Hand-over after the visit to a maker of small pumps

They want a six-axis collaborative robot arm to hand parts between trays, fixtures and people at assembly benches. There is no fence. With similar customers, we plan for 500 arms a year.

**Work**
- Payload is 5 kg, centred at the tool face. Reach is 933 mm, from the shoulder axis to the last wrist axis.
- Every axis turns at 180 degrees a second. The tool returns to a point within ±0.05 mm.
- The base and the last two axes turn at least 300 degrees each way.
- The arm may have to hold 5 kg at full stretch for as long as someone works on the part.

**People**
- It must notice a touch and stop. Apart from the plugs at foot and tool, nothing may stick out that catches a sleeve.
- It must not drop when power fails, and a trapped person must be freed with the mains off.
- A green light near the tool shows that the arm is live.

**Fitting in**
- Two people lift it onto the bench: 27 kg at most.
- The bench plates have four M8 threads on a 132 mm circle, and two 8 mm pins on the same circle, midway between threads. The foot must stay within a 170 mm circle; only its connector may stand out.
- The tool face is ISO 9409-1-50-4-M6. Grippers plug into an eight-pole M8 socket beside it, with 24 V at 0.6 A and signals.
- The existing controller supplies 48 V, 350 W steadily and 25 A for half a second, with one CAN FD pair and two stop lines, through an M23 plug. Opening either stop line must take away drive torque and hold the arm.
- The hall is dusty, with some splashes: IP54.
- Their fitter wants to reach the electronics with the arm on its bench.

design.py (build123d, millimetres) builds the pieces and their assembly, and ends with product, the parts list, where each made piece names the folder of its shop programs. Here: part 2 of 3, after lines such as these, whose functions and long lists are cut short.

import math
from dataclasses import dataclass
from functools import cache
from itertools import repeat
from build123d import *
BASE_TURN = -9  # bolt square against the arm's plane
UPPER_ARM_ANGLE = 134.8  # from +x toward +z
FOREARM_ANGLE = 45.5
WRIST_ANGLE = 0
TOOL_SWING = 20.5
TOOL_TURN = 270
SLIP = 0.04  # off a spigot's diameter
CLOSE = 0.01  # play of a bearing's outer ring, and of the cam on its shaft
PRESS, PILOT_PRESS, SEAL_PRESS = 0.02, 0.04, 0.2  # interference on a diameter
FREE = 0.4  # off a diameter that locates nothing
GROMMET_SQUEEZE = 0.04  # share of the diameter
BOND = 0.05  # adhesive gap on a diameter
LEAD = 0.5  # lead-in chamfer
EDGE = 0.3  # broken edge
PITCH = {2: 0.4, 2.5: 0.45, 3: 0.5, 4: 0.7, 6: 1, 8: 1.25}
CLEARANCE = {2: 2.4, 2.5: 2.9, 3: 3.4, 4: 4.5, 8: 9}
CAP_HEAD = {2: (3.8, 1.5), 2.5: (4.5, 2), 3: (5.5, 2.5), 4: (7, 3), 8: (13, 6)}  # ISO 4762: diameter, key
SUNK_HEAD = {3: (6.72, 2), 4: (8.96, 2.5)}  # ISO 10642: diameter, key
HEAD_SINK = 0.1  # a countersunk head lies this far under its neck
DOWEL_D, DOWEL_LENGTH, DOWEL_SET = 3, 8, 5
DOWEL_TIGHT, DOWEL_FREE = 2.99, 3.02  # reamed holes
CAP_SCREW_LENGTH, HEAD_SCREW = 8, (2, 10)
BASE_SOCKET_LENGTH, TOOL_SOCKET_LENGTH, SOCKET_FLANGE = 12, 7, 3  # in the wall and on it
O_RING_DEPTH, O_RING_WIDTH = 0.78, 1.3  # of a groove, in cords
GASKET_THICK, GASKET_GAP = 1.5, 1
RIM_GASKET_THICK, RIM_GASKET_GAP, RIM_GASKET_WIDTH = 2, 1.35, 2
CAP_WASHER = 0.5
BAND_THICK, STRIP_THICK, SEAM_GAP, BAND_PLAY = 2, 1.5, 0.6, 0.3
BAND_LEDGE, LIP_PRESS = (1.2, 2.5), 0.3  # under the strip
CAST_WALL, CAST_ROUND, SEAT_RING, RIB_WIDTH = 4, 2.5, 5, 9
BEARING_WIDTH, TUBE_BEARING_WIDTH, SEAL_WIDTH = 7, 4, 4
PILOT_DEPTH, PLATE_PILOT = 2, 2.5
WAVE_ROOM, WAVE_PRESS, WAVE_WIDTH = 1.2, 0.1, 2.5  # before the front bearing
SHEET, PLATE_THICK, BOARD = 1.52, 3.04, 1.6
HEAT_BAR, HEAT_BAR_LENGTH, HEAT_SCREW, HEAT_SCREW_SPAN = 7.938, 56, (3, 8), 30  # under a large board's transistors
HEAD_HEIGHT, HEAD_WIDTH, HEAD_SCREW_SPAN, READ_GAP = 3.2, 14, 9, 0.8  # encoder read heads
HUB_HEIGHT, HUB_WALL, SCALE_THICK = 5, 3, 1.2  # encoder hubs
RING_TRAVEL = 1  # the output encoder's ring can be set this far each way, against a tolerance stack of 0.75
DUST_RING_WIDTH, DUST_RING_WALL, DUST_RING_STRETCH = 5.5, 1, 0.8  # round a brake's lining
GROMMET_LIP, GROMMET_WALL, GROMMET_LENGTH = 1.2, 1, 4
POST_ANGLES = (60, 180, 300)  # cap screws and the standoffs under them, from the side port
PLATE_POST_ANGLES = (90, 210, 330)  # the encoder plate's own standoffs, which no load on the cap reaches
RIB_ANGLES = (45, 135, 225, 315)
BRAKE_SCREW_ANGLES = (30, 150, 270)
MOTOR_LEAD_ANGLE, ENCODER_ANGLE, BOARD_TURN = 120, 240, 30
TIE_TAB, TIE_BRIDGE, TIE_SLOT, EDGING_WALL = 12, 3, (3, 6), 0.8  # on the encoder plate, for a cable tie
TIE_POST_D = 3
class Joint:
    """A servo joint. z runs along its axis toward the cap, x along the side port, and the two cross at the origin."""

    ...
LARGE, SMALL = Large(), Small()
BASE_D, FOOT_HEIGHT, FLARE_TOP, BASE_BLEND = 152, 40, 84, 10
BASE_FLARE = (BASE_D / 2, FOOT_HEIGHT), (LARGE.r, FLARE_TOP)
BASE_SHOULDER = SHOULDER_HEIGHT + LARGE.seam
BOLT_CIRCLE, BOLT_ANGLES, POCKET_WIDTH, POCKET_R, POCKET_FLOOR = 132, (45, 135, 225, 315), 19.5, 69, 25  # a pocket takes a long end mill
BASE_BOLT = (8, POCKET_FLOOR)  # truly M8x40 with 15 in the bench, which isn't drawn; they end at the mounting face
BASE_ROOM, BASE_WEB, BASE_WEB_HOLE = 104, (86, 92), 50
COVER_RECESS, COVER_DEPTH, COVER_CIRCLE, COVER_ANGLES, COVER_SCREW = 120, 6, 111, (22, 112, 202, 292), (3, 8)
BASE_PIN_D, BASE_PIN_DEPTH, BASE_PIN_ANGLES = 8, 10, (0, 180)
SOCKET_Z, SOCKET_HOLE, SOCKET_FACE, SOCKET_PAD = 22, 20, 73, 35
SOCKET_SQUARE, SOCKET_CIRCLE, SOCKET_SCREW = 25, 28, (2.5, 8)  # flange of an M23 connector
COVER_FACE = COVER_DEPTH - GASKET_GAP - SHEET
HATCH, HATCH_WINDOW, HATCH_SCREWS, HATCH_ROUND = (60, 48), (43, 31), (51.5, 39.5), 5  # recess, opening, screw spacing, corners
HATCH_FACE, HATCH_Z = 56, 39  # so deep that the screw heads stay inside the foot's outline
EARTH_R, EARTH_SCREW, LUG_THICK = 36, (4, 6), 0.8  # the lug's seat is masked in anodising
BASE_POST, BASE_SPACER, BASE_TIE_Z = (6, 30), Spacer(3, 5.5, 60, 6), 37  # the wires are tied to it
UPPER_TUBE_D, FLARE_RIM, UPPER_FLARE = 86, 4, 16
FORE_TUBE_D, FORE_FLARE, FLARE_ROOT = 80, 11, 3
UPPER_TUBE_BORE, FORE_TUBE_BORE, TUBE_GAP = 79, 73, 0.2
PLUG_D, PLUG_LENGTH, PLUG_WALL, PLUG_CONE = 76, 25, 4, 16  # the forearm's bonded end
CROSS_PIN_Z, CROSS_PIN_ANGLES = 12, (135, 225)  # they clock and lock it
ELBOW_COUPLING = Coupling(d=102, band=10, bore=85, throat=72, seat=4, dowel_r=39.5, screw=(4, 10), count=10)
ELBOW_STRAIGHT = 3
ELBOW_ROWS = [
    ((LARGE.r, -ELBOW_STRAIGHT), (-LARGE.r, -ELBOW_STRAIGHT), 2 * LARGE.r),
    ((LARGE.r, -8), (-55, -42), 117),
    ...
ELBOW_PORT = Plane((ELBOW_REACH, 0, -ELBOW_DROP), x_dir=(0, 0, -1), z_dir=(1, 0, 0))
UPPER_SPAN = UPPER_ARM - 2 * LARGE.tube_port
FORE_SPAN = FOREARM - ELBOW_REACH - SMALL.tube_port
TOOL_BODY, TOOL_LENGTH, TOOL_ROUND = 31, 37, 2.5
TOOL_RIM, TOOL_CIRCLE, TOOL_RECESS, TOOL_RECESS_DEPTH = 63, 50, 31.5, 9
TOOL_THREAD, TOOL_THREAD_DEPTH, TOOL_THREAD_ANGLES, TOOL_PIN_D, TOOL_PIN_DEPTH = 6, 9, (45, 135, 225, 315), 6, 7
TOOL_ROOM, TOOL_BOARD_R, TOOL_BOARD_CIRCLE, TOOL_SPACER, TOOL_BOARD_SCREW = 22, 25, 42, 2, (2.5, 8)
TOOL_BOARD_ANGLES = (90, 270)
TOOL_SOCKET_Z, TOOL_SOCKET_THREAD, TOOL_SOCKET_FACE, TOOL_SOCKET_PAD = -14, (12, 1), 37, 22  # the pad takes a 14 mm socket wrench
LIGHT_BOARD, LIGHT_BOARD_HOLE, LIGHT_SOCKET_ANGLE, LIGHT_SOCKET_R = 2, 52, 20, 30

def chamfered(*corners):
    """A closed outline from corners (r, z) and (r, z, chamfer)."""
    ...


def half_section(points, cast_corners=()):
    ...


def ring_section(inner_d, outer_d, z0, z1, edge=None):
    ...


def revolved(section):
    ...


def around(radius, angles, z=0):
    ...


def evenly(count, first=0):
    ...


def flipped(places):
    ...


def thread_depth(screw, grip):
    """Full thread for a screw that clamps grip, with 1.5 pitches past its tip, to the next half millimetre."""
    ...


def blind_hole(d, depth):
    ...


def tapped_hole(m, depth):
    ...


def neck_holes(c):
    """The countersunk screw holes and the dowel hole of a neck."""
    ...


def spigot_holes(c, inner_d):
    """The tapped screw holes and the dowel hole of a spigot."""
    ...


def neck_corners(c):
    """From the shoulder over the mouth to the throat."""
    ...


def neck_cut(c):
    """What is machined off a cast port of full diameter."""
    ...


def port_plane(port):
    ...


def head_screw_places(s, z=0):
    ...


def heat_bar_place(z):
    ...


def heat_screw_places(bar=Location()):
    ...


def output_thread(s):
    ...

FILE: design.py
def wave_washer(s):
    """Preloads both bearings through the sliding front one, and takes up the tolerances along the shaft."""
    swing, outer = (WAVE_ROOM - s.wave_thick) / 2 + WAVE_PRESS, (s.bearing_d - FREE) / 2
    rims = [Edge.make_spline([Vector(r, 0, swing * (1 + math.cos(math.radians(s.waves * angle))) - WAVE_PRESS).rotate(Axis.Z, angle) for angle in evenly(8 * s.waves)], periodic=True)
            for r in (outer - WAVE_WIDTH, outer)]
    with BuildPart() as part:
        extrude(Face.make_surface_from_curves(*rims), s.wave_thick, dir=(0, 0, 1))
    return part.part


def lip_seal(land_d, seat_d):
    """Its open side, at z = 0, faces the grease."""
    r, outer, back = land_d / 2, (seat_d + SEAL_PRESS) / 2, SEAL_WIDTH
    return revolved(half_section([(outer, 0), (outer, back), (r + 0.6, back), (r, 1.5), (r, 1), (r + 0.9, 0.6), (r + 1.4, back - 1), (outer - 1, back - 1), (outer - 1, 0)]))


def lining(s):
    """The friction disc: diameter, front and back."""
    return s.brake_circle - 2 * s.brake_screw[0] - 2, s.brake_back - 4, s.brake_back - 1.5


def brake(s):
    """Magnet body, armature and end plate, shown released."""
    d, face, back = lining(s)
    with BuildPart() as part:
        revolve(ring_section(s.shaft_d + 2, s.brake_d, s.carrier_back, s.brake_back, EDGE), Axis.Z)
        revolve(ring_section(0, s.bearing_d - 5, s.carrier_back, s.carrier_back + s.groove_width + 0.7), Axis.Z, mode=Mode.SUBTRACT)
        revolve(ring_section(0, s.brake_d + 1, face - 0.1, back + 0.1), Axis.Z, mode=Mode.SUBTRACT)
        revolve(ring_section(s.brake_d - 1.5, s.brake_d + 1, face - 2.5, face - 2.1), Axis.Z, mode=Mode.SUBTRACT)
        with Locations(*around(s.brake_circle / 2, BRAKE_SCREW_ANGLES, (face + back) / 2)):
            Cylinder(s.brake_screw[0], back - face + 1)
            Hole(CLEARANCE[s.brake_screw[0]] / 2)
    return part.part


def dust_ring(s):
    """Stretched over the brake's open rim, it keeps the lining's dust in."""
    bore = s.brake_d - DUST_RING_STRETCH
    return revolved(ring_section(bore, bore + 2 * DUST_RING_WALL, s.brake_back - DUST_RING_WIDTH, s.brake_back))


def brake_disc(s):
    d, face, back = lining(s)
    with BuildPart() as part:
        with BuildSketch(Plane.XY.offset(face)):
            Circle(d / 2)
            with BuildSketch(mode=Mode.SUBTRACT):
                Circle(s.shaft_d / 2 + SLIP)
                Rectangle(s.shaft_flats + SLIP, d, mode=Mode.INTERSECT)
        extrude(amount=back - face)
    return part.part


def set_screw_place(across, z):
    return Pos(-across / 2 - HUB_WALL, 0, z) * Rot(Y=-90)


def disc_screw_place(s, across):
    return set_screw_place(across, s.shaft_end - HUB_HEIGHT + 2)


def ring_screw_place(s):
    return set_screw_place(s.journal_d, s.magnet_z - 1.2)


def encoder_wheel(s, bore, foot, back, screw):
    """A scale on a hub with a set screw."""
    hub_r, face = bore / 2 + HUB_WALL, back - SCALE_THICK
    with BuildPart() as part:
        revolve(half_section([(bore / 2, foot), (hub_r, foot), (hub_r, face), (s.disc_d / 2, face), (s.disc_d / 2, back), (bore / 2, back)]), Axis.Z)
        with Locations(screw):
            Cylinder(1, 2 * HUB_WALL + 1, mode=Mode.SUBTRACT)
    return part.part


def encoder_disc(s):
    """A copper scale, read by induction, which neither the brake's dust nor its field disturbs.
    It stops on the shaft's shoulder, which holds its read gap within 0.25."""
    return encoder_wheel(s, s.disc_bore, s.shaft_end - HUB_HEIGHT, s.shaft_end, disc_screw_place(s, s.disc_bore))


def encoder_ring(s):
    """It slides on the tube's journal down onto a feeler gauge that lies on the read head, and its set screw holds it there:
    the read gap is then right within 0.05, and can be set again."""
    bore = s.journal_d + PRESS / 2 + 2 * CLOSE
    return encoder_wheel(s, bore, s.plate_back + RING_TRAVEL, s.magnet_z + SCALE_THICK, ring_screw_place(s))


def read_head(s, hole_d):
    length = s.head_end - s.disc_d / 2 + 5
    with BuildPart() as part:
        with BuildSketch():
            with Locations(*around(s.head_end - length / 2, [ENCODER_ANGLE])):
                RectangleRounded(length, HEAD_WIDTH, 1)
            with Locations(*head_screw_places(s)):
                Circle(hole_d / 2, mode=Mode.SUBTRACT)
        extrude(amount=HEAD_HEIGHT)
    return part.part


def make_gap_pad():
    """Soft; the transistors sink a third of the way into it."""
    with BuildPart() as part:
        Box(HEAT_BAR, HEAT_BAR_LENGTH, LARGE.board_z - LARGE.plate_back - HEAT_BAR, align=(Align.CENTER, Align.CENTER, Align.MIN))
    return part.part


def grommet(s):
    r = s.tube_bore / 2 * (1 + GROMMET_SQUEEZE)
    return revolved(half_section(chamfered((r - GROMMET_WALL, -GROMMET_LENGTH, LEAD), (r, -GROMMET_LENGTH), (r, 0), (s.journal_d / 2, 0),
                                           (s.journal_d / 2, GROMMET_LIP, EDGE), (r - GROMMET_WALL, GROMMET_LIP, 0.8))))


def tie_post(s):
    """Snaps into the board; a tie through its eye keeps the wires' twist off their plug."""
    r, eye = TIE_POST_D / 2, s.tie_post - 2
    with BuildPart() as part:
        revolve(half_section([(0, -BOARD - 2), (r - 0.6, -BOARD - 2), (r + 0.4, -BOARD - 0.2), (r, -BOARD - 0.2), (r, 0), (2 * r, 0), (2 * r, 1), (r + 0.7, 2),
                              (r, eye - 1.5), (0, eye - 1.5)]), Axis.Z)
        with BuildSketch(Plane.XZ):
            with Locations((0, eye)):
                RectangleRounded(6, 4, 0.8)
                Rectangle(3.6, 1.6, mode=Mode.SUBTRACT)
        extrude(amount=r + 0.2, both=True)
    return part.part


def make_edging():
    """Keeps the tied wires off the cut edge of the encoder plate."""
    with BuildPart() as part:
        with BuildSketch(Plane.XZ):
            RectangleRounded(TIE_BRIDGE + EDGING_WALL, PLATE_THICK + 2 * EDGING_WALL, 0.6, align=(Align.MIN, Align.CENTER))
            Rectangle(TIE_BRIDGE, PLATE_THICK, align=(Align.MIN, Align.CENTER), mode=Mode.SUBTRACT)
        extrude(amount=TIE_TAB / 2, both=True)
    return part.part


def sealing_washer(s):
    return revolved(ring_section(s.post_m + 0.2, s.recess_d - 1, 0, CAP_WASHER))


def standoff(post):
    with BuildPart() as part:
        with BuildSketch():
            RegularPolygon(post.flats / 2, 6, major_radius=False, rotation=30)
        extrude(amount=post.length)
        Cylinder(post.m / 2, post.stud, align=(Align.CENTER, Align.CENTER, Align.MAX))
        with Locations((0, 0, post.length)):
            add(blind_hole(post.m, post.stud + 2), mode=Mode.SUBTRACT)
    return part.part


# ================================================================ standard parts
def keyed(section, top, key, depth):
    with BuildPart() as part:
        revolve(section, Axis.Z)
        with BuildSketch(Plane.XY.offset(top)):
            RegularPolygon(key / 2, 6, major_radius=False)
        extrude(amount=-depth, mode=Mode.SUBTRACT)
    return part.part


def cap_screw(m, length):
    d, key = CAP_HEAD[m]
    return keyed(half_section(chamfered((0, -length), (m / 2, -length, 0.12 * m), (m / 2, 0), (d / 2, 0), (d / 2, m, 0.1 * m), (0, m))), m, key, 0.55 * m)


def sunk_screw(m, length):
    d, key = SUNK_HEAD[m]
    return keyed(half_section(chamfered((0, -length), (m / 2, -length, 0.1 * m), (m / 2, (m - d) / 2), (d / 2, 0), (0, 0))), 0, key, 0.44 * m)


def make_set_screw():
    return keyed(half_section(chamfered((0, -HUB_WALL), (1, -HUB_WALL, EDGE), (1, 0), (0, 0))), 0, 0.9, 1.2)


def make_dowel():
    return revolved(half_section(chamfered((0, 0), (DOWEL_D / 2, 0, EDGE), (DOWEL_D / 2, DOWEL_LENGTH, EDGE), (0, DOWEL_LENGTH))))


def make_board_spacer():
    return revolved(ring_section(2.7, 5, 0, TOOL_SPACER))


def panel_socket(flange, shank_d, shank_length, barrel_d, barrel_length, contacts):
    """A round receptacle whose flange lies on a wall at z = 0."""
    with BuildPart() as part:
        extrude(flange, SOCKET_FLANGE)
        revolve(ring_section(0, shank_d, -shank_length, 0), Axis.Z)
        revolve(ring_section(barrel_d - 2, barrel_d, SOCKET_FLANGE, barrel_length), Axis.Z)
        with Locations(*around(barrel_d / 4, evenly(contacts), SOCKET_FLANGE)):
            Cylinder(barrel_d / 20, barrel_length - 4, align=(Align.CENTER, Align.CENTER, Align.MIN))
    return part.part


def socket_screw_places(z=0):
    return around(SOCKET_CIRCLE / 2, evenly(4, 45), z)


def make_base_socket():
    with BuildSketch() as flange:
        RectangleRounded(SOCKET_SQUARE, SOCKET_SQUARE, 2.5)
        with Locations(*socket_screw_places()):
            Circle(CLEARANCE[SOCKET_SCREW[0]] / 2, mode=Mode.SUBTRACT)
    return panel_socket(flange.sketch, SOCKET_HOLE - FREE, BASE_SOCKET_LENGTH, 23, 22, 8)


def make_tool_socket():
    with BuildSketch() as hexagon:
        RegularPolygon(7, 6, major_radius=False)
    return panel_socket(hexagon.sketch, TOOL_SOCKET_THREAD[0], TOOL_SOCKET_LENGTH, 8, 8, 8)


# ================================================================ base
BASE_SOCKET_PLACE = Pos(0, SOCKET_FACE, SOCKET_Z) * Rot(X=-90)
HATCH_PLACE = Pos(0, -HATCH_FACE, HATCH_Z) * Rot(X=90)


def hatch_screw_places(z=0):
    return [Pos(x * HATCH_SCREWS[0] / 2, y * HATCH_SCREWS[1] / 2, z) for x in (-1, 1) for y in (-1, 1)]


def base_profile():
    neck = [(r, BASE_SHOULDER + z, *edge) for r, z, *edge in neck_corners(LARGE.coupling)]
    return chamfered((COVER_RECESS / 2, 0, EDGE), (BASE_D / 2, 0, LEAD), *BASE_FLARE, *neck,
                     (LARGE.coupling.throat / 2, BASE_WEB[1]), (BASE_WEB_HOLE / 2, BASE_WEB[1]), (BASE_WEB_HOLE / 2, BASE_WEB[0], 1),
                     (BASE_ROOM / 2, BASE_WEB[0]), (BASE_ROOM / 2, COVER_DEPTH, EDGE), (COVER_RECESS / 2, COVER_DEPTH))


def make_base():
    """The rims of the bolt pockets, the hatch and the spot face, and the mouths of the holes in the foot, are broken by EDGE on the mill."""
    with BuildPart() as part:
        revolve(half_section(base_profile()), Axis.Z)
        fillet([part.edges().sort_by_distance((0, r, z))[0] for r, z in BASE_FLARE], BASE_BLEND)
        with BuildSketch(Plane.XY.offset(POCKET_FLOOR)):
            with Locations(*around(POCKET_R + 10, BOLT_ANGLES)):
                SlotCenterToCenter(20, POCKET_WIDTH)
        extrude(amount=FLARE_TOP, mode=Mode.SUBTRACT)
        with Locations(*around(BOLT_CIRCLE / 2, BOLT_ANGLES, POCKET_FLOOR)):
            Hole(CLEARANCE[BASE_BOLT[0]] / 2)
        with Locations(*flipped(around(BOLT_CIRCLE / 2, BASE_PIN_ANGLES))):
            add(blind_hole(BASE_PIN_D, BASE_PIN_DEPTH), mode=Mode.SUBTRACT)
        with Locations(*flipped(around(COVER_CIRCLE / 2, COVER_ANGLES, COVER_DEPTH))):
            add(tapped_hole(COVER_SCREW[0], thread_depth(COVER_SCREW, COVER_DEPTH - COVER_FACE)), mode=Mode.SUBTRACT)
        with Locations((EARTH_R, 0, BASE_WEB[1])):
            Hole(EARTH_SCREW[0] / 2)
        with Locations((*BASE_POST, BASE_WEB[1])):
            Hole(BASE_SPACER.m / 2)
        with Locations(BASE_SOCKET_PLACE):
            Cylinder(SOCKET_PAD / 2, 5, align=(Align.CENTER, Align.CENTER, Align.MIN), mode=Mode.SUBTRACT)
            Cylinder(SOCKET_HOLE / 2, 30, align=(Align.CENTER, Align.CENTER, Align.MAX), mode=Mode.SUBTRACT)
            with Locations(*socket_screw_places()):
                add(tapped_hole(SOCKET_SCREW[0], thread_depth(SOCKET_SCREW, SOCKET_FLANGE)), mode=Mode.SUBTRACT)
        with BuildSketch(Plane(HATCH_PLACE)):
            RectangleRounded(*HATCH, HATCH_ROUND)
        extrude(amount=BASE_D / 2, mode=Mode.SUBTRACT)
        with BuildSketch(Plane(HATCH_PLACE)):
            RectangleRounded(*HATCH_WINDOW, HATCH_ROUND)
        extrude(amount=-20, mode=Mode.SUBTRACT)
        with Locations(*[HATCH_PLACE * at for at in hatch_screw_places()]):
            add(tapped_hole(COVER_SCREW[0], thread_depth(COVER_SCREW, GASKET_GAP + SHEET)), mode=Mode.SUBTRACT)
        with Locations((0, 0, BASE_SHOULDER)):
            add(neck_holes(LARGE.coupling), mode=Mode.SUBTRACT)
    return part.part


def make_base_hatch():
    with BuildPart() as part:
        with BuildSketch():
            RectangleRounded(HATCH[0] - 0.6, HATCH[1] - 0.6, HATCH_ROUND)
            with Locations(*hatch_screw_places()):
                Circle(CLEARANCE[COVER_SCREW[0]] / 2, mode=Mode.SUBTRACT)
        extrude(amount=SHEET)
    return part.part


def make_hatch_gasket():
    with BuildPart() as part:
        with BuildSketch():
            RectangleRounded(HATCH[0] - 0.6, HATCH[1] - 0.6, HATCH_ROUND)
            RectangleRounded(*HATCH_WINDOW, HATCH_ROUND, mode=Mode.SUBTRACT)
            with Locations(*hatch_screw_places()):
                Circle(CLEARANCE[COVER_SCREW[0]] / 2, mode=Mode.SUBTRACT)
        extrude(amount=GASKET_THICK)
    return part.part


def make_base_cover():
    with BuildPart() as part:
        with BuildSketch():
            Circle(COVER_RECESS / 2 - 0.3)
            with Locations(*around(COVER_CIRCLE / 2, COVER_ANGLES)):
                Circle(CLEARANCE[COVER_SCREW[0]] / 2, mode=Mode.SUBTRACT)
        extrude(amount=SHEET)
    return part.part


def make_base_gasket():
    with BuildPart() as part:
        with BuildSketch():
            Circle(COVER_RECESS / 2 - 0.3)
            Circle(BASE_ROOM / 2 - 1, mode=Mode.SUBTRACT)
            with Locations(*around(COVER_CIRCLE / 2, COVER_ANGLES)):
                Circle(CLEARANCE[COVER_SCREW[0]] / 2, mode=Mode.SUBTRACT)
        extrude(amount=GASKET_THICK)
    return part.part


# ================================================================ arm tubes and elbow bend
def flared_end(c, tube_d, flare, bore):
    """From the bore over the spigot and the rim to the tube."""
    r, rim = (c.bore - SLIP) / 2, c.neck + TUBE_GAP
    return [(bore / 2, -c.seat, LEAD), (r, -c.seat, LEAD), (r, rim), (c.d / 2, rim, LEAD), (c.d / 2, rim + FLARE_RIM), (tube_d / 2, rim + FLARE_RIM + flare)]


def flare_roots(part, tube_d, span):
    return part.edges().filter_by(GeomType.CIRCLE).filter_by(lambda edge: abs(edge.radius - tube_d / 2) < 0.01 and 20 < edge.arc_center.Z < span - 20)


def far_end(span):
    return Pos(0, 0, span) * Rot(X=180)


def upper_arm_tube_profile():
    c = LARGE.coupling
    inside = [(UPPER_TUBE_BORE / 2, c.neck + UPPER_FLARE + 3), (LARGE.spline_d / 2, c.neck + UPPER_FLARE - 3)]
    end = inside + flared_end(c, UPPER_TUBE_D, UPPER_FLARE, LARGE.spline_d)
    return chamfered(*end, *[(r, UPPER_SPAN - z, *edge) for r, z, *edge in reversed(end)])


def make_upper_arm_tube():
    with BuildPart() as part:
        revolve(half_section(upper_arm_tube_profile()), Axis.Z)
        fillet(flare_roots(part, UPPER_TUBE_D, UPPER_SPAN), FLARE_ROOT)
        with Locations(Location(), far_end(UPPER_SPAN)):
            add(spigot_holes(LARGE.coupling, LARGE.spline_d), mode=Mode.SUBTRACT)
    return part.part


SPIGOT_PLACE = far_end(FORE_SPAN) * Rot(Z=180)


def cross_pin_places(radius, frame=Location()):
    """On the forearm's spigot, with z pointing outward."""
    return [frame * place * Rot(Y=90) for place in around(radius, CROSS_PIN_ANGLES, SMALL.coupling.neck + TUBE_GAP + CROSS_PIN_Z)]


def forearm_tube_profile():
    end = FORE_SPAN - SMALL.coupling.neck - TUBE_GAP
    return chamfered(*flared_end(ELBOW_COUPLING, FORE_TUBE_D, FORE_FLARE, FORE_TUBE_BORE), (FORE_TUBE_D / 2, end, EDGE), (PLUG_D / 2, end, LEAD),
                     (PLUG_D / 2, end - PLUG_LENGTH), (FORE_TUBE_BORE / 2, end - PLUG_LENGTH))


def make_forearm_tube():
    with BuildPart() as part:
        revolve(half_section(forearm_tube_profile()), Axis.Z)
        fillet(flare_roots(part, FORE_TUBE_D, FORE_SPAN), FLARE_ROOT)
        add(spigot_holes(ELBOW_COUPLING, FORE_TUBE_BORE), mode=Mode.SUBTRACT)
        with Locations(*cross_pin_places(PLUG_D / 2, SPIGOT_PLACE)):
            Cylinder(DOWEL_FREE / 2, DOWEL_LENGTH, mode=Mode.SUBTRACT)
    return part.part


def forearm_spigot_profile():
    c = SMALL.coupling
    r, plug_r, face = (c.bore - SLIP) / 2, (PLUG_D - BOND) / 2, c.neck + TUBE_GAP
    return chamfered((c.throat / 2, -c.seat, LEAD), (r, -c.seat, LEAD), (r, face), (plug_r, face), (plug_r, face + PLUG_LENGTH, EDGE),
                     (PLUG_D / 2 - PLUG_WALL, face + PLUG_LENGTH, LEAD), (PLUG_D / 2 - PLUG_WALL, face + PLUG_CONE), (c.throat / 2, face))


def make_forearm_spigot():
    with BuildPart() as part:
        revolve(half_section(forearm_spigot_profile()), Axis.Z)
        add(spigot_holes(SMALL.coupling, SMALL.coupling.throat), mode=Mode.SUBTRACT)
        with Locations(*cross_pin_places(PLUG_D / 2)):
            Cylinder(DOWEL_TIGHT / 2, 2 * DOWEL_LENGTH, mode=Mode.SUBTRACT)
    return part.part


def elbow_sections(inset):
    sections = []
    for (x0, z0), (x1, z1), width in ELBOW_ROWS:
        across = Vector(x0 - x1, 0, z0 - z1)
        with BuildSketch(Plane(((x0 + x1) / 2, 0, (z0 + z1) / 2), x_dir=across, z_dir=across.cross(Vector(0, 1, 0)))) as section:
            Ellipse(across.length / 2 - inset, width / 2 - inset)
        sections.append(section.sketch)
    return sections


ELBOW_ENDS = ((Plane.XY, LARGE.coupling), (ELBOW_PORT, ELBOW_COUPLING))


def elbow_skin(beyond=0):
    with BuildPart() as skin:
        loft(elbow_sections(0))
        for plane, c in ELBOW_ENDS:
            extrude(skin.faces().filter_by(GeomType.PLANE).sort_by_distance(plane.origin)[0], ELBOW_STRAIGHT + c.neck + beyond, dir=plane.z_dir)
    return skin.part


def elbow_room(stock=0, prints=1):
    with BuildPart() as room:
        loft(elbow_sections(CAST_WALL))
        for plane, c in ELBOW_ENDS:
            split(bisect_by=plane.offset(-c.seat - SEAT_RING), keep=Keep.BOTTOM)
        for plane, c in ELBOW_ENDS:
            back, seat, mouth = -c.seat - SEAT_RING - 1, stock - c.seat, c.neck + prints
            with Locations(plane.location):
                add(revolved(half_section([(0, back), (c.throat / 2, back), (c.throat / 2, seat), (c.bore / 2 - stock, seat), (c.bore / 2 - stock, mouth), (0, mouth)])))
    return room.part


def make_elbow_bend():
    with BuildPart() as part:
        add(elbow_skin())
        add(elbow_room(), mode=Mode.SUBTRACT)
        for plane, c in ELBOW_ENDS:
            with Locations(plane.location):
                add(neck_cut(c), mode=Mode.SUBTRACT)
                add(neck_holes(c), mode=Mode.SUBTRACT)
    return part.part


# ================================================================ tool flange
TOOL_SOCKET_PLACE = Pos(TOOL_SOCKET_FACE, 0, TOOL_SOCKET_Z) * Rot(Y=90)


def tool_flange_profile():
    floor = TOOL_RECESS_DEPTH - TOOL_LENGTH
    return chamfered((0, floor), (TOOL_RECESS / 2, floor), (TOOL_RECESS / 2, -TOOL_LENGTH, LEAD), (TOOL_RIM / 2, -TOOL_LENGTH, 1), (TOOL_RIM / 2, -TOOL_BODY),
                     (SMALL.r, -TOOL_BODY), *neck_corners(SMALL.coupling), (SMALL.coupling.throat / 2, -TOOL_ROOM), (0, -TOOL_ROOM))


def make_tool_flange():
    """The rim of the spot face and the mouths of the holes in the tool face are broken by EDGE on the mill."""
    with BuildPart() as part:
        revolve(half_section(tool_flange_profile()), Axis.Z)
        fillet(part.edges().sort_by_distance((0, SMALL.r, -TOOL_BODY))[0], TOOL_ROUND)
        add(neck_holes(SMALL.coupling), mode=Mode.SUBTRACT)
        with Locations(*flipped(around(TOOL_CIRCLE / 2, TOOL_THREAD_ANGLES, -TOOL_LENGTH))):
            add(tapped_hole(TOOL_THREAD, TOOL_THREAD_DEPTH), mode=Mode.SUBTRACT)
        with Locations(*flipped(around(TOOL_CIRCLE / 2, [0], -TOOL_LENGTH))):
            add(blind_hole(TOOL_PIN_D, TOOL_PIN_DEPTH), mode=Mode.SUBTRACT)
        with Locations(*around(TOOL_BOARD_CIRCLE / 2, TOOL_BOARD_ANGLES, -TOOL_ROOM)):
            add(tapped_hole(TOOL_BOARD_SCREW[0], thread_depth(TOOL_BOARD_SCREW, TOOL_SPACER + BOARD)), mode=Mode.SUBTRACT)
        with Locations(TOOL_SOCKET_PLACE):
            Cylinder(TOOL_SOCKET_PAD / 2, 5, align=(Align.CENTER, Align.CENTER, Align.MIN), mode=Mode.SUBTRACT)
            Cylinder(TOOL_SOCKET_THREAD[0] / 2, 15, align=(Align.CENTER, Align.CENTER, Align.MAX), mode=Mode.SUBTRACT)
    return part.part


# ================================================================ the chain of frames
def heading(angle):
    return Vector(1, 0, 0).rotate(Axis.Y, -angle)

def on_coupling(neck, s, port_direction):
    """The frame of a joint whose output flange sits in this neck."""
    return Plane(neck.origin - neck.z_dir * s.seam, x_dir=port_direction, z_dir=neck.z_dir)


def on_output(joint, s, x_dir):
    """The frame of the neck that sits on this joint's output flange."""
    return Plane(joint.origin + joint.z_dir * s.seam, x_dir=x_dir, z_dir=joint.z_dir)


def port_of(joint, port):
    return Plane(joint.location * port_plane(port).location)


def behind_port(neck, port):
    return Plane(neck.location * port_plane(port).location.inverse())


BASE = Rot(Z=BASE_TURN)
NECK1 = Plane(BASE * Pos(0, 0, BASE_SHOULDER))
AXIS1 = on_coupling(NECK1, LARGE, (0, -1, 0))
NECK2 = port_of(AXIS1, LARGE.joint_port)
AXIS2 = on_coupling(NECK2, LARGE, heading(UPPER_ARM_ANGLE))
UPPER_START = port_of(AXIS2, LARGE.tube_port)
UPPER_END = Plane(UPPER_START.location * far_end(UPPER_SPAN))
AXIS3 = behind_port(UPPER_END, LARGE.tube_port)
NECK3 = on_output(AXIS3, LARGE, heading(FOREARM_ANGLE))
FORE_START = Plane(NECK3.location * ELBOW_PORT.location)
FORE_END = Plane(FORE_START.location * SPIGOT_PLACE)
AXIS4 = behind_port(FORE_END, SMALL.tube_port)
NECK4 = on_output(AXIS4, SMALL, heading(WRIST_ANGLE))
AXIS5 = behind_port(NECK4, SMALL.joint_port)
NECK5 = on_output(AXIS5, SMALL, heading(WRIST_ANGLE - 90).rotate(Axis((0, 0, 0), AXIS5.z_dir), TOOL_SWING))
AXIS6 = behind_port(NECK5, SMALL.joint_port)
NECK6 = on_output(AXIS6, SMALL, AXIS6.x_dir.rotate(Axis((0, 0, 0), AXIS6.z_dir), TOOL_TURN))


@dataclass
class Unit:
    name: str
    size: Joint
    frame: Plane
    neck: Plane  # of the neighbour on its output
    housing: str
    board: str
    body: str  # the link of its housing
    output: str  # the link of its output flange


UNITS = J1, J2, J3, J4, J5, J6 = (
    Unit("J1", LARGE, AXIS1, NECK1, "Shoulder housing", "Large drive board", "shoulder", "base"),
    Unit("J2", LARGE, AXIS2, NECK2, "Upper arm housing", "Shoulder drive board", "upper arm", "shoulder"),
    Unit("J3", LARGE, AXIS3, NECK3, "Upper arm housing", "Elbow drive board", "upper arm", "forearm"),
    Unit("J4", SMALL, AXIS4, NECK4, "Forearm housing", "Small drive board", "forearm", "wrist 1"),
    Unit("J5", SMALL, AXIS5, NECK5, "Wrist housing", "Small drive board", "wrist 1", "wrist 2"),
    Unit("J6", SMALL, AXIS6, NECK6, "Wrist housing", "Last drive board", "wrist 2", "tool"),
)
LINKS = ("base", "shoulder", "upper arm", "forearm", "wrist 1", "wrist 2", "tool")
TUBE_ENDS = {  # neck, coupling, band, link
    "upper start": (UPPER_START, LARGE.coupling, "Large tube band", "upper arm"),
    "upper end": (UPPER_END, LARGE.coupling, "Large tube band", "upper arm"),
    "fore start": (FORE_START, ELBOW_COUPLING, "Elbow tube band", "forearm"),
    "fore end": (FORE_END, SMALL.coupling, "Small tube band", "forearm"),
}

# ================================================================ where each copy lies
PLACES, COPIES, BODIES = {}, {}, {link: [] for link in LINKS}


def lay(piece, station, body, frame, places=(Location(),), kind=None):
    """Puts copies of a piece at a station (a joint or a tube's end), on a body."""
    kind = kind or piece.removeprefix("Large ").removeprefix("Small ").lower()
    for place in places:
        PLACES.setdefault(piece, []).append(frame * place)
        name = f"{piece}-{len(PLACES[piece])}"
        COPIES.setdefault((station, kind), []).append(name)
        BODIES.setdefault(body, []).append(name)


def copies(station, *kinds):
    return [name for kind in kinds for name in COPIES[station, kind.lower()]]


def lay_coupling(station, body, neck, c):
    lay("Small coupling screw" if c is SMALL.coupling else "Large coupling screw", station, body, neck.location, c.stations(c.neck_d / 2 - HEAD_SINK))
    lay("Dowel", station, body, neck.location, [Pos(-c.dowel_r, 0, DOWEL_SET - DOWEL_LENGTH - c.seat)])


def lay_unit(u):
    s, here, shaft = u.size, [Location()], f"{u.name} rotor"
    frame, output_frame = u.frame.location, u.neck.location * Pos(0, 0, -s.seam)
    bearings = [Pos(0, 0, s.front_bearing), Pos(0, 0, s.rear_bearing)]
    tube_bearing = [Pos(0, 0, s.plate_back - TUBE_BEARING_WIDTH)]
    lift = LIGHT_BOARD if u is J6 else 0
    fixed = {
        "stator": here, "end plate": here, "flexspline": here, "roller outer ring": here, "brake carrier": here, "brake": here, "dust ring": here, "collar": here,
        "bearing outer ring": bearings,
        "wave washer": [Pos(0, 0, s.washer_z)],
        "lip seal": [Pos(0, 0, s.seal_z)],
        "brim O-ring": [Pos(0, 0, s.gear_back - O_RING_DEPTH * s.brim_o_ring[1] / 2)],
        "gear screw": flipped(around(s.gear_circle / 2, evenly(s.gear_count), s.ring_face)),
        "carrier screw": around(s.post_r, RIB_ANGLES, s.carrier_back),
        "brake screw": around(s.brake_circle / 2, BRAKE_SCREW_ANGLES, s.brake_back),
        "plate standoff": around(s.plate_post_r, PLATE_POST_ANGLES, s.carrier_back),
        "encoder plate": [Pos(0, 0, s.plate_z)],
        "plate screw": around(s.plate_post_r, PLATE_POST_ANGLES, s.plate_back),
        "tube bearing outer ring": tube_bearing,
        "motor read head": [Pos(0, 0, s.plate_z - HEAD_HEIGHT)],
        "output read head": [Pos(0, 0, s.plate_back)],
        "board standoff": around(s.post_r, POST_ANGLES, s.carrier_back),
        "cap standoff": around(s.post_r, POST_ANGLES, s.board_z + BOARD),
        "tie post": around(s.tie_post_r, [s.tie_post_angle], s.board_z + BOARD),
        "rim gasket": [s.rim.location * Pos(0, 0, (RIM_GASKET_GAP - RIM_GASKET_THICK) / 2)],
        "gasket": here,
        "cap": [Pos(0, 0, lift)],
        "sealing washer": around(s.post_r, POST_ANGLES, s.post_top + s.cover_wall + lift),
        "cap screw": around(s.post_r, POST_ANGLES, s.post_top + s.cover_wall + CAP_WASHER + lift),
    }
    spinning = {
        "motor shaft": here, "rotor": here, "wave generator": here, "brake disc": here, "bearing inner ring": bearings, "snap ring": here, "encoder disc": here,
        "cam screw": flipped(around(s.cam_circle / 2, evenly(4), s.shaft_start - s.cam_web)),
    }
    driven = {
        "circular spline": here, "roller inner ring": here, "output flange": here, "cable tube": here,
        "output screw": flipped(around(s.output_circle / 2, evenly(s.output_count), s.flange_face)),
        "cam seal": flipped([Pos(0, 0, s.gear_face)]),
        "spline O-ring": [Pos(0, 0, s.gear_face + O_RING_DEPTH * s.spline_o_ring[1] / 2)],
        "tube bearing inner ring": tube_bearing,
        "grommet": [Pos(0, 0, s.tube_start) * Rot(X=180), Pos(0, 0, s.tube_end)],
        "seam strip": [Pos(0, 0, s.seam)],
        "seam band": [Pos(0, 0, s.seam)],
    }
    lay(u.housing, u.name, u.body, frame)
    lay(u.board, u.name, u.body, frame, [Pos(0, 0, s.board_z) * Rot(Z=BOARD_TURN)], "drive board")
    for body, origin, kinds in ((u.body, frame, fixed), (shaft, frame, spinning), (u.output, output_frame, driven), (u.output, frame, {"encoder ring": here})):
        for kind, places in kinds.items():
            lay(f"{s.name} {kind}", u.name, body, origin, places)
    lay("Read head screw", u.name, u.body, frame, head_screw_places(s, s.plate_back + HEAD_HEIGHT))
    lay("Edging", u.name, u.body, frame, [Pos(s.board_flat - TIE_BRIDGE, 0, s.plate_z + PLATE_THICK / 2)])
    lay("Set screw", u.name, shaft, frame, [disc_screw_place(s, s.shaft_flats)])
    lay("Set screw", u.name, u.output, frame, [ring_screw_place(s)])
    if s is LARGE:
        for piece in ("Heat bar", "Gap pad"):
            lay(piece, u.name, u.body, frame, [heat_bar_place(s.plate_back + HEAT_BAR)])
        lay("Heat bar screw", u.name, u.body, frame, flipped(heat_screw_places(heat_bar_place(s.plate_z))))
    lay_coupling(u.name, u.output, u.neck, s.coupling)


for unit in UNITS:
    lay_unit(unit)
for tube_end, (neck_frame, coupling, band_piece, link) in TUBE_ENDS.items():
    lay_coupling(tube_end, link, neck_frame, coupling)
    lay(band_piece, tube_end, link, neck_frame.location)
lay("Base", "base", "base", BASE)
lay("Base bolt", "base", "base", BASE, around(BOLT_CIRCLE / 2, BOLT_ANGLES, POCKET_FLOOR))
lay("Base cover", "base", "base", BASE, [Pos(0, 0, COVER_FACE)])
lay("Base gasket", "base", "base", BASE, [Pos(0, 0, COVER_DEPTH - (GASKET_GAP + GASKET_THICK) / 2)])
lay("Base standoff", "base", "base", BASE, flipped([Pos(*BASE_POST, BASE_WEB[0])]))
lay("Cover screw", "base", "base", BASE, flipped(around(COVER_CIRCLE / 2, COVER_ANGLES, COVER_FACE)))
lay("Base hatch", "hatch", "base", BASE * HATCH_PLACE, [Pos(0, 0, GASKET_GAP)])
lay("Hatch gasket", "hatch", "base", BASE * HATCH_PLACE, [Pos(0, 0, (GASKET_GAP - GASKET_THICK) / 2)])
lay("Cover screw", "hatch", "base", BASE * HATCH_PLACE, hatch_screw_places(GASKET_GAP + SHEET))
lay("Base socket", "base", "base", BASE, [BASE_SOCKET_PLACE])
lay("Socket screw", "base", "base", BASE * BASE_SOCKET_PLACE, socket_screw_places(SOCKET_FLANGE))
lay("Earth screw", "base", "base", BASE, flipped([Pos(EARTH_R, 0, BASE_WEB[0] - LUG_THICK)]))
lay("Upper arm tube", "arm", "upper arm", UPPER_START.location)
lay("Elbow bend", "arm", "forearm", NECK3.location)
lay("Forearm tube", "arm", "forearm", FORE_START.location)
lay("Forearm spigot", "arm", "forearm", FORE_END.location)
lay("Dowel", "arm", "forearm", FORE_END.location, cross_pin_places(FORE_TUBE_D / 2 - DOWEL_LENGTH))
lay("Light ring", "J6", J6.body, AXIS6.location)
lay("Light board", "J6", J6.body, AXIS6.location, [Pos(0, 0, SMALL.post_top + LIGHT_BOARD) * Rot(X=180)])
lay("Tool flange", "tool", "tool", NECK6.location)
lay("Tool socket", "tool", "tool", NECK6.location, [TOOL_SOCKET_PLACE])
lay("Board spacer", "tool", "tool", NECK6.location, around(TOOL_BOARD_CIRCLE / 2, TOOL_BOARD_ANGLES, -TOOL_ROOM))
lay("Tool board", "tool", "tool", NECK6.location, [Pos(0, 0, TOOL_SPACER - TOOL_ROOM)])
lay("Tool board screw", "tool", "tool", NECK6.location, around(TOOL_BOARD_CIRCLE / 2, TOOL_BOARD_ANGLES, TOOL_SPACER + BOARD - TOOL_ROOM))


def placed(piece, shape):
    return [place * shape for place in PLACES[piece]]


# ================================================================ parts list
DARK, SILVER, BAND = "#3c3c3e paint", "#c9cacc paint", "#3c3c3e rubber"
BAR, CASTING, PLATE = "aluminium 6061-T6", "aluminium A356", "aluminium 5052-H32"


def made(name, material, finish):
    return {name: {"folder": name.lower().replace(" ", "_"), "material": material, "finish": finish}}


def bought(what, material, finish, grams, threads=()):
    return {"bought": what, "material": material, "finish": finish, "grams": grams, **({"threads": list(threads)} if threads else {})}


def standard(norm, screw, **words):
    return {"bought": f"{norm} M{screw[0]}x{screw[1]}", **words}


def thread(place, m, length, male=False, pitch=None):
    return {"male": male, "d": m, "pitch": pitch or PITCH[m], "from": place.position, "to": (place * Pos(0, 0, -length)).position}


GEAR = "hat-type strain wave reducer, size {}, {}:1, with rigid hollow cam and sealed crossed roller bearing"
CATALOGUE = {  # name and grams of the bought units
    LARGE: {"gear": (GEAR.format(25, 120), 170, 230, 180, 400, 330),
            "motor": ("frameless torque motor 85x39 48 V 14 A 1.45 N m 3630 rpm, 26 mm stack", 490, 194), "bearing": ("ball bearing 6806-2Z 30x42x7", 10, 15),
            "brake": ("spring-applied brake 48 V 9 W 1.8 N m", 390, 20), "tube bearing": ("ball bearing 6703-2Z 17x23x4", 2), "seal": 3},
    SMALL: {"gear": (GEAR.format(14, 100), 55, 60, 45, 135, 115),
            "motor": ("frameless torque motor 54x27 48 V 5.6 A 0.58 N m 3030 rpm", 140, 41), "bearing": ("ball bearing 6804-2Z 20x32x7", 7, 11),
            "brake": ("spring-applied brake 48 V 4 W 0.4 N m", 85, 6), "tube bearing": ("ball bearing 6700-2Z 10x15x4", 1), "seal": 2},
}


def hex_spacer(post, material="brass C360", finish="brass", density=8.5):
    ends = [thread(Location(), post.m, post.stud, male=True), thread(Pos(0, 0, post.length), post.m, post.stud + 2)]
    return bought(f"hex spacer, male-female, M{post.m} x {post.length}", material, finish, round(density * post.length * post.flats ** 2 / 1250, 1), ends)


def joint_pieces(s):
    (gear, *gear_grams), (motor, *motor_grams), (bearing, *bearing_grams), (holding, *brake_grams), (thin_bearing, ring_grams), seal_grams = CATALOGUE[s].values()
    ring_threads = [thread(at, s.output_screw[0], output_thread(s)) for at in flipped(around(s.output_circle / 2, evenly(s.output_count), s.spline_back))]
    pieces = {
        "flexspline": bought(gear, "alloy steel 42CrMo4", "steel", gear_grams[0]),
        "circular spline": bought(gear, "ductile iron", "blackened steel", gear_grams[1]),
        "wave generator": bought(gear, "bearing steel 100Cr6", "steel", gear_grams[2]),
        "roller outer ring": bought(gear, "bearing steel 100Cr6", "steel", gear_grams[3]),
        "roller inner ring": bought(gear, "bearing steel 100Cr6", "steel", gear_grams[4], ring_threads),
        "stator": bought(motor, "electrical steel M270-35A", "copper", motor_grams[0]),
        "rotor": bought(motor, "steel C45", "nickel", motor_grams[1]),
        "bearing inner ring": bought(bearing, "bearing steel 100Cr6", "steel", bearing_grams[0]),
        "bearing outer ring": bought(bearing, "bearing steel 100Cr6", "steel", bearing_grams[1]),
        "brake": bought(holding, "steel C45", "zinc steel", brake_grams[0]),
        "brake disc": bought(holding, "bakelite", "brown plastic", brake_grams[1]),
        "dust ring": bought(f"rubber dust ring for a {s.brake_d} mm brake", "silicone", "black rubber", round(s.brake_d / 50, 1)),
        **{f"tube bearing {ring} ring": bought(thin_bearing, "bearing steel 100Cr6", "steel", ring_grams) for ring in ("inner", "outer")},
        "lip seal": bought(f"radial shaft seal {s.shaft_d}x{s.seal_d}x{SEAL_WIDTH}", "rubber NBR", "black rubber", seal_grams),
        "cam seal": bought(f"radial shaft seal {s.cam_hub_d}x{s.cam_seal_d}x{SEAL_WIDTH}", "rubber NBR", "black rubber", seal_grams),
        **{f"{kind} O-ring": {"bought": f"ORING {bore}x{cord}", "material": "rubber NBR"} for kind, (bore, cord) in (("brim", s.brim_o_ring), ("spline", s.spline_o_ring))},
        "snap ring": {**bought(f"external snap ring (circlip) SW {s.shaft_d}", "spring steel", "blackened steel", s.shaft_d / 20), "flexible": True},
        "encoder disc": bought(f"inductive encoder disc {s.disc_d} mm on hub", BAR, "copper", s.disc_d // 6, [thread(disc_screw_place(s, s.disc_bore), 2, HUB_WALL)]),
        "encoder ring": bought(f"absolute encoder magnet ring {s.disc_d} mm on hub", BAR, "blackened steel", s.disc_d // 4, [thread(ring_screw_place(s), 2, HUB_WALL)]),
        "motor read head": bought("potted inductive incremental encoder read head 3.3 V, gap 0.4 to 1.2", "PBT-GF30", "black plastic", 2,
                                  [thread(at, 2, HEAD_HEIGHT) for at in head_screw_places(s, HEAD_HEIGHT)]),
        "output read head": bought("absolute encoder read head 3.3 V SSI 19 bit with non-volatile turn counter", "PBT-GF30", "black plastic", 2),
        "grommet": bought(f"rubber tube-end grommet {s.journal_d} mm", "rubber EPDM", "black rubber", 1),
        "seam strip": {**bought(f"PTFE guide band {s.coupling.band - BAND_LEDGE[1]}x{STRIP_THICK}, cut to length", "PTFE", "white plastic", round(s.r * (s.coupling.band - BAND_LEDGE[1]) / 50)), "flexible": True},
        "wave washer": {**bought(f"wave washer for a {s.bearing_d} mm bearing, 2.2 free, 60 N at {WAVE_ROOM}", "spring steel", "blackened steel", 0.5), "flexible": True},
        "tie post": bought(f"snap-in cable tie standoff {s.tie_post} high", "PA6", "white plastic", 0.4),
        "sealing washer": bought(f"nylon sealing washer {s.post_m + 0.2}x{s.recess_d - 1}x{CAP_WASHER}", "PA6", "black plastic", 0.1),
        "cap screw": standard("ISO4762", (s.post_m, CAP_SCREW_LENGTH), finish="nickel"),
        "coupling screw": standard("ISO10642", s.coupling.screw),
        **{f"{kind} screw": standard("ISO4762", getattr(s, f"{kind}_screw")) for kind in ("gear", "output", "cam", "carrier", "brake", "plate")},
        "plate standoff": hex_spacer(s.plate_post, BAR, "aluminium", 2.7), "board standoff": hex_spacer(s.board_post), "cap standoff": hex_spacer(s.cap_post),
    }
    pieces = {f"{s.name} {kind}": entry for kind, entry in pieces.items()}
    for kind, material, finish in (
            ("collar", "PC-ABS", SILVER), ("cap", "PC-ABS", SILVER), ("gasket", "foam", BAND), ("rim gasket", "foam", BAND), ("seam band", "rubber EPDM", BAND),
            ("output flange", "aluminium 7075-T6", "aluminium"), ("cable tube", BAR, "aluminium"), ("end plate", BAR, "aluminium"),
            ("motor shaft", "alloy steel 42CrMo4", "blackened steel"), ("brake carrier", BAR, "aluminium"), ("encoder plate", PLATE, "aluminium"),
            ("drive board", "FR4", "green plastic")):
        pieces |= made(f"{s.name} {kind}", material, finish)
    return pieces


PIECES = joint_pieces(LARGE) | joint_pieces(SMALL) | {
    "Read head screw": standard("ISO4762", HEAD_SCREW),
    "Set screw": standard("ISO4026", (2, HUB_WALL)),
    "Dowel": {"bought": f"ISO2338 {DOWEL_D}x{DOWEL_LENGTH}"},
    "Base bolt": standard("ISO4762", BASE_BOLT, finish="nickel"),
    "Cover screw": standard("ISO4762", COVER_SCREW),
    "Earth screw": standard("ISO4762", EARTH_SCREW),
    "Tool board screw": standard("ISO4762", TOOL_BOARD_SCREW),
    "Socket screw": standard("ISO4762", SOCKET_SCREW, finish="nickel"),
    "Heat bar screw": standard("ISO4762", HEAT_SCREW),
    "Gap pad": bought(f"self-adhesive thermal gap pad 6 W/mK {HEAT_BAR_LENGTH}x8x3", "silicone", "grey rubber", 4),
    "Base standoff": hex_spacer(BASE_SPACER),
    "Edging": bought("adhesive-lined grommet strip for 3 mm sheet, cut to length", "TPE", "black plastic", 0.1),
    "Board spacer": bought("nylon spacer 2.7x5x2", "PA6", "white plastic", 0.1),
    "Base socket": bought("M23 flanged panel connector 250 V, 3+PE at 30 A and 4 at 9 A, with flange seal", "brass C360", "nickel", 50),
    "Tool socket": bought("M8 panel connector 8-pin 30 V 1.5 A with leads, panel seal and positionable key", "brass C360", "nickel", 10,
                          [thread(Location(), TOOL_SOCKET_THREAD[0], TOOL_SOCKET_LENGTH, True, TOOL_SOCKET_THREAD[1])]),
}
for piece_names, piece_material, piece_finish in (
        (("Base", "Upper arm tube", "Forearm tube", "Forearm spigot", "Tool flange", "Heat bar"), BAR, "aluminium"),
        (("Shoulder housing", "Upper arm housing", "Forearm housing", "Wrist housing", "Elbow bend"), CASTING, DARK),
        (("Large tube band", "Elbow tube band", "Small tube band"), "rubber EPDM", BAND),
        (("Shoulder drive board", "Elbow drive board", "Last drive board", "Tool board", "Light board"), "FR4", "green plastic"),
        (("Base cover", "Base hatch"), PLATE, "aluminium"),
        (("Base gasket", "Hatch gasket"), "foam", BAND),
        (("Light ring",), "PC", "#6fe01c plastic")):
    for piece_name in piece_names:
        PIECES |= made(piece_name, piece_material, piece_finish)


# ================================================================ joins, joints and drives
def unit_joins(u):
    def one(kind, n=0):
        return copies(u.name, kind)[n]

    return [
        [one("stator"), one(u.housing), "glue"], [one("rotor"), one("motor shaft"), "glue"], [one("cable tube"), one("output flange"), "press"],
        [one("tube bearing inner ring"), one("cable tube"), "press"], [one("tube bearing outer ring"), one("encoder plate"), "glue"],
        *[[one(kind), one(u.housing), "press"] for kind in ("roller outer ring", "end plate", "brake carrier")],
        [one("dust ring"), one("brake"), "press"], [one("snap ring"), one("motor shaft"), "snap"],
        [one("bearing inner ring"), one("motor shaft"), "press"], [one("bearing inner ring", 1), one("motor shaft"), "press"],
        [one("lip seal"), one("end plate"), "press"], [one("cam seal"), one("output flange"), "press"], [one("dowel"), one("output flange"), "press"],
        [one("grommet"), one("cable tube"), "press"], [one("grommet", 1), one("cable tube"), "press"], [one("seam band"), one("seam strip"), "press"],
        [one("tie post"), one("drive board"), "snap"], [one("edging"), one("encoder plate"), "glue"],
        # All screws in metal get medium thread locker; only those that spin, or that the brake shakes, are listed
        *[[screw, one("motor shaft"), "glue"] for screw in copies(u.name, "cam screw")],
        *[[screw, one("brake carrier"), "glue"] for screw in copies(u.name, "brake screw")],
        [one("set screw"), one("encoder disc"), "glue"], [one("set screw", 1), one("encoder ring"), "glue"],
        *([[one("gap pad"), one("heat bar"), "glue"]] if u.size is LARGE else []),
    ]


TUBE_BANDS = ["Large tube band-1", "Large tube band-2", "Elbow tube band-1", "Small tube band-1"]
JOINS = [join for unit in UNITS for join in unit_joins(unit)] + [["Forearm spigot-1", "Forearm tube-1", "glue"], ["Light ring-1", *copies("J6", "cap"), "glue"]] + [
    [*copies(end, "dowel"), holder, "press"] for end, holder in zip(TUBE_ENDS, ("Upper arm tube-1", "Upper arm tube-1", "Forearm tube-1", "Forearm spigot-1"))] + [
    [pin, "Forearm spigot-1", "press"] for pin in copies("arm", "dowel")] + [
    [band, neck, "press"] for band, neck in zip(TUBE_BANDS, ("Upper arm housing-1", "Upper arm housing-2", "Elbow bend-1", "Forearm housing-1"))]

PITCH_AXIS = (0, -1, 0)
# Within these limits the controller also stops links that could meet 120 short of each other, by a model of the arm
TRAVEL = {  # axis, the controller's limits, and the angle as drawn
    "J1": ((0, 0, 1), (-360, 360), -BASE_TURN),
    "J2": (PITCH_AXIS, (-85, 265), UPPER_ARM_ANGLE),
    "J3": (PITCH_AXIS, (-175, 175), FOREARM_ANGLE - UPPER_ARM_ANGLE),
    "J4": (PITCH_AXIS, (-85, 265), 90 + WRIST_ANGLE - FOREARM_ANGLE),
    "J5": (AXIS5.z_dir, (-360, 360), TOOL_SWING),
    "J6": (AXIS6.z_dir, (-360, 360), 0),
}
JOINTS, COUPLES, DRIVES = [], [], []
for unit, parent, child in zip(UNITS, LINKS, LINKS[1:]):
    axis, limits, drawn = TRAVEL[unit.name]
    spin = f"{unit.name} rotor"
    JOINTS += [{"name": unit.name, "type": "hinge", "on": parent, "moves": child, "at": unit.frame.from_local_coords((0, 0, unit.size.ring_face + unit.size.ring_width / 2)),
                "axis": axis, "range": [round(limit - drawn, 1) for limit in limits]},
               {"name": spin, "type": "hinge", "on": unit.body, "moves": spin, "at": unit.frame.from_local_coords((0, 0, unit.size.motor_z)), "axis": axis}]
    COUPLES.append({"follows": spin, "drive": unit.name, "ratio": unit.size.ratio if unit.body == parent else -unit.size.ratio,
                    "between": copies(unit.name, "wave generator", "circular spline" if unit.body == parent else "flexspline"), "unit": True})
    DRIVES.append({"joint": unit.name, "by": copies(unit.name, "stator", "rotor"), "rated": unit.size.rated, "peak": unit.size.peak, "speed": 180, "brake": True})


# ================================================================ tolerances
def held_to(*fits):
    """Each fit is a diameter, a height on it, and its ISO band."""
    return {"features": [{"at": [round(d / 2, 3), 0, z], "size": band} for d, z, band in fits]}


def close_fits(u):
    """Gear, pilots and cable tube sit without play at any size within their bands, and the front bearing slides."""
    s = u.size
    plate_z, carrier_z, tube_z = s.gear_seat + PLATE_PILOT / 2, s.sleeve_end - PILOT_DEPTH / 2, s.tube_start + s.tube_seat / 2
    return {
        u.housing: held_to((s.gear_seat_d, s.ring_face + s.ring_width / 2, "JS7"), (s.stator_d, plate_z, "JS7"), (s.pilot_d, carrier_z, "JS7")),
        f"{s.name} end plate": held_to((s.stator_d + PILOT_PRESS, plate_z, "js6"), (s.front_seat_d, s.front_bearing + BEARING_WIDTH / 2, "H6")),
        f"{s.name} brake carrier": held_to((s.pilot_d + PILOT_PRESS, carrier_z, "js6")),
        f"{s.name} output flange": held_to((s.journal_d - PRESS, tube_z, "JS7")),
        f"{s.name} cable tube": held_to((s.journal_d + PRESS / 2, tube_z, "js7")),
    }


TOLERANCES = {piece: fits for unit in UNITS for piece, fits in close_fits(unit).items()}


# ================================================================ order of assembly
def put(names, way, travel):
    return {"put": names, "from": way, "travel": travel}


def group(name, first, *steps):
    return {"group": name, "steps": [{"put": first}, *steps]}


def unit_steps(u):
    """A joint is built on the bench: stator and gear from the front; shaft, brake, encoders and board from the rear.
    Every bearing is pressed by its inner ring, in the open, while its outer ring slides. Carrier, end plate and gear go in while the housing
    is warm from curing the stator's bond. The output encoder's ring is set on a feeler gauge."""
    def of(*kinds):
        return copies(u.name, *kinds)

    rear, front, side = u.frame.z_dir, -u.frame.z_dir, -u.frame.x_dir
    front_bearing, rear_bearing = map(list, zip(of("bearing inner ring"), of("bearing outer ring")))
    cooling = [put(of("heat bar"), rear, 10), put(of("heat bar screw"), front, 12), put(of("gap pad"), rear, 10)] if u.size is LARGE else []
    return [
        group(f"{u.name} carrier", of("brake carrier"), put(rear_bearing, rear, 15)),
        group(f"{u.name} shaft", of("motor shaft"), put(of("rotor"), rear, 75), put(front_bearing, front, 40), put([f"@{u.name} carrier"], rear, 45),
              put(of("snap ring"), rear, 35)),
        group(f"{u.name} end plate", of("end plate"), put(of("lip seal"), rear, 20), put(of("wave washer"), rear, 20)),
        group(f"{u.name} gear", of("flexspline", "circular spline", "wave generator", "roller outer ring", "roller inner ring"),
              put(of("brim O-ring"), rear, 10), put(of("spline O-ring"), front, 10)),
        group(f"{u.name} flange", of("output flange"), put(of("cam seal"), rear, 20), put(of("cable tube"), rear, 30), put(of("grommet")[:1] + of("dowel"), front, 15)),
        group(f"{u.name} reader", of("encoder plate"), put(of("edging"), -side, 10), put(of("motor read head"), front, 10),
              put(of("output read head"), rear, 10), put(of("read head screw"), rear, 14), *cooling),
        group(u.name, of(u.housing),
              put(of("stator"), front, 75), put([f"@{u.name} shaft"], rear, 135), put(of("carrier screw"), rear, 70),
              put(of("brake", "brake disc"), rear, 60), put(of("brake screw"), rear, 70), put(of("dust ring"), rear, 45),
              put([f"@{u.name} end plate"], front, 40), put([f"@{u.name} gear"], front, 40),
              put(of("gear screw", "cam screw"), front, 50), put([f"@{u.name} flange"], front, 130), put(of("output screw"), front, 35),
              put(of("encoder disc"), rear, 40), put(of("set screw")[:1], side, 50), put(of("plate standoff"), rear, 70),
              put([f"@{u.name} reader"], rear, 40), put(of("tube bearing inner ring", "tube bearing outer ring"), rear, 30), put(of("plate screw"), rear, 35),
              put(of("encoder ring"), rear, 30), put(of("set screw")[1:], side, 55),
              put(of("grommet")[1:], rear, 25), put(of("board standoff"), rear, 65), put(of("drive board"), rear, 20),
              put(of("tie post", "cap standoff"), rear, 20)),
    ]


def radial_screws(station, neck, c):
    """Opposite screws follow each other."""
    steps = [put([name], Plane(neck.location * at).z_dir, 18) for name, at in zip(copies(station, "coupling screw"), c.stations(c.neck_d / 2))]
    return [step for pair in zip(steps[:c.count // 2], steps[c.count // 2:]) for step in pair]


def joint_screws(u):
    return radial_screws(u.name, u.neck, u.size.coupling)


def tube_screws(end):
    return radial_screws(end, *TUBE_ENDS[end][:2])


def closing_steps(u):
    def steps(travel, *kinds):
        return [put(copies(u.name, kind), u.frame.z_dir, travel) for kind in kinds]

    lid = [put(["@light cap"], u.frame.z_dir, 25)] if u is J6 else steps(25, "cap")
    return [*steps(85, "rim gasket", "collar"), *steps(25, "gasket"), *lid, *steps(25, "sealing washer", "cap screw")]


ORDER = [
    *[step for unit in UNITS for step in unit_steps(unit)],
    group("upper arm tube", ["Upper arm tube-1"], put(copies("upper start", "dowel"), -UPPER_START.z_dir, 10), put(copies("upper end", "dowel"), UPPER_START.z_dir, 10)),
    group("forearm tube", ["Forearm tube-1"], put(["Forearm spigot-1"], FORE_START.z_dir, 30),
          *[put([pin], Plane(at).z_dir, 12) for pin, at in zip(copies("arm", "dowel"), cross_pin_places(0, FORE_END.location))],
          put(copies("fore start", "dowel"), -FORE_START.z_dir, 10), put(copies("fore end", "dowel"), FORE_START.z_dir, 10)),
    # Tube and bend go over the harness that hangs out of J4; its plugs then stand 200 out of the bend, and pass J3's straight tube as the forearm is offered up.
    group("forearm", ["@J4"], put(["@forearm tube"], -FORE_START.z_dir, 30), *tube_screws("fore end"),
          put(["Elbow bend-1"], -FORE_START.z_dir, 30), *tube_screws("fore start")),
    group("tool flange", ["Tool flange-1"], put(copies("tool", "board spacer"), NECK6.z_dir, 40), put(["Tool board-1"], NECK6.z_dir, 40),
          put(copies("tool", "tool board screw"), NECK6.z_dir, 40), put(["Tool socket-1"], NECK6.x_dir, 15)),
    group("light cap", copies("J6", "cap"), put(["Light board-1"], -AXIS6.z_dir, 10), put(["Light ring-1"], -AXIS6.z_dir, 10)),
    {"put": ["Base-1"]}, put(["Base socket-1"], NECK1.y_dir, 20), put(copies("base", "socket screw"), NECK1.y_dir, 30),
    put(["Earth screw-1", "Base standoff-1"], (0, 0, -1), 95),
    put(["@J1"], NECK1.z_dir, 30), *joint_screws(J1),
    put(["@J2"], NECK2.z_dir, 30), *joint_screws(J2),
    # The tube goes over the harness that hangs out of J2; its plugs then stand 120 out of the tube, and pass J3's port and board as J3 is offered up.
    put(["@upper arm tube"], UPPER_START.z_dir, 30), *tube_screws("upper start"),
    put(["@J3"], UPPER_START.z_dir, 30), *tube_screws("upper end"),
    put(["@forearm"], -NECK3.z_dir, 30), *joint_screws(J3),
    put(["@J5"], -NECK4.z_dir, 30), *joint_screws(J4),
    put(["@J6"], -NECK5.z_dir, 30), *joint_screws(J5),
    put(["@tool flange"], -NECK6.z_dir, 30), *joint_screws(J6),
    {"put": [name for unit in UNITS for name in copies(unit.name, "seam strip")], "in_place": "wound"},
    # The bands are closed rings, stretched over the arm from the tool end
    {"put": [name for unit in UNITS for name in copies(unit.name, "seam band")], "in_place": "opened"},
    {"put": TUBE_BANDS, "in_place": "opened"},
    *[step for unit in UNITS for step in closing_steps(unit)],
    put(["Base gasket-1"], (0, 0, -1), 10), put(["Base cover-1"], (0, 0, -1), 10), put(copies("base", "cover screw"), (0, 0, -1), 15),
    put(["Hatch gasket-1"], -NECK1.y_dir, 25), put(["Base hatch-1"], -NECK1.y_dir, 25), put(copies("hatch", "cover screw"), -NECK1.y_dir, 30),
    *[{"put": [bolt], "path": [(0, 0, BASE_BOLT[1] + 2), Vector(40, 0, 0).rotate(Axis.Z, BASE_TURN + angle)]} for bolt, angle in zip(copies("base", "base bolt"), BOLT_ANGLES)],
]

# ================================================================ wiring
LINK_COLOURS = {"+48V": "red", "GND": "black", "CANH": "yellow", "CANL": "green", "STOP1": "orange", "STOP2": "violet"}
TOOL_LINK_NETS = ("+48V", "GND", "CANH", "CANL")
BASE_SOCKET_NETS = ("+48V", "PE", "GND", "STOP1", "CANH", "CANL", "STOP2")
LEAD_NETS = {"J3": ("U", "V", "W"), "J4": ("COIL", "BRAKE"), "J5": ("+3V3", "GND", "ENC_A", "ENC_B", "ENC_Z"), "J6": ("+3V3", "GND", "SSI_CLK", "SSI_DATA")}
FUSED_NET = "+48V_F"  # between a drive board's fuse and its socket J1
FUSES = {"Large drive board": 15, "Elbow drive board": 5, "Small drive board": 4, "Last drive board": 1}  # amps; the shoulder's board has a solid link
BRAKE_FUSE = 0.5
LIGHT_NETS = ("+3V3", "LAMP")
TOOL_NETS = ("AI1", "AI2", "DI1", "DI2", "+24V", "DO1", "DO2", "GND")
LEAD_COLOURS = {"J3": ("brown", "black", "grey"), "J4": ("red", "blue"), "J5": ("red", "black", "white", "green", "yellow"), "J6": ("red", "black", "blue", "orange")}
TOOL_COLOURS = ("white", "brown", "green", "yellow", "grey", "pink", "blue", "red")  # IEC 61076-2-104, 8 poles
HEAVY, MEDIUM, FINE = "AWG16", "AWG22", "AWG26"
BUS_PAIR = {"kind": f"2x{FINE} PTFE flex torsion twisted pair", "d": 1.6}  # CAN FD: thin-wall robot wire, 15 mm lay from plug to plug, no jacket
BRAKE_LEAD_RISE, HEAD_LEAD_OFFSET = 5, 3


def inside(u, angle, out, z, sideways=0):
    return (u.frame.location * Rot(Z=angle) * Pos(out, sideways, z)).position


def outward(u, angle):
    return inside(u, angle, 1, 0) - u.frame.origin


def in_base(x, y, z):
    return (BASE * Pos(x, y, z)).position


def board_of(u):
    return copies(u.name, "drive board")[0]


def plug(u, ref, **words):
    return {"board": board_of(u), "ref": ref, **words}
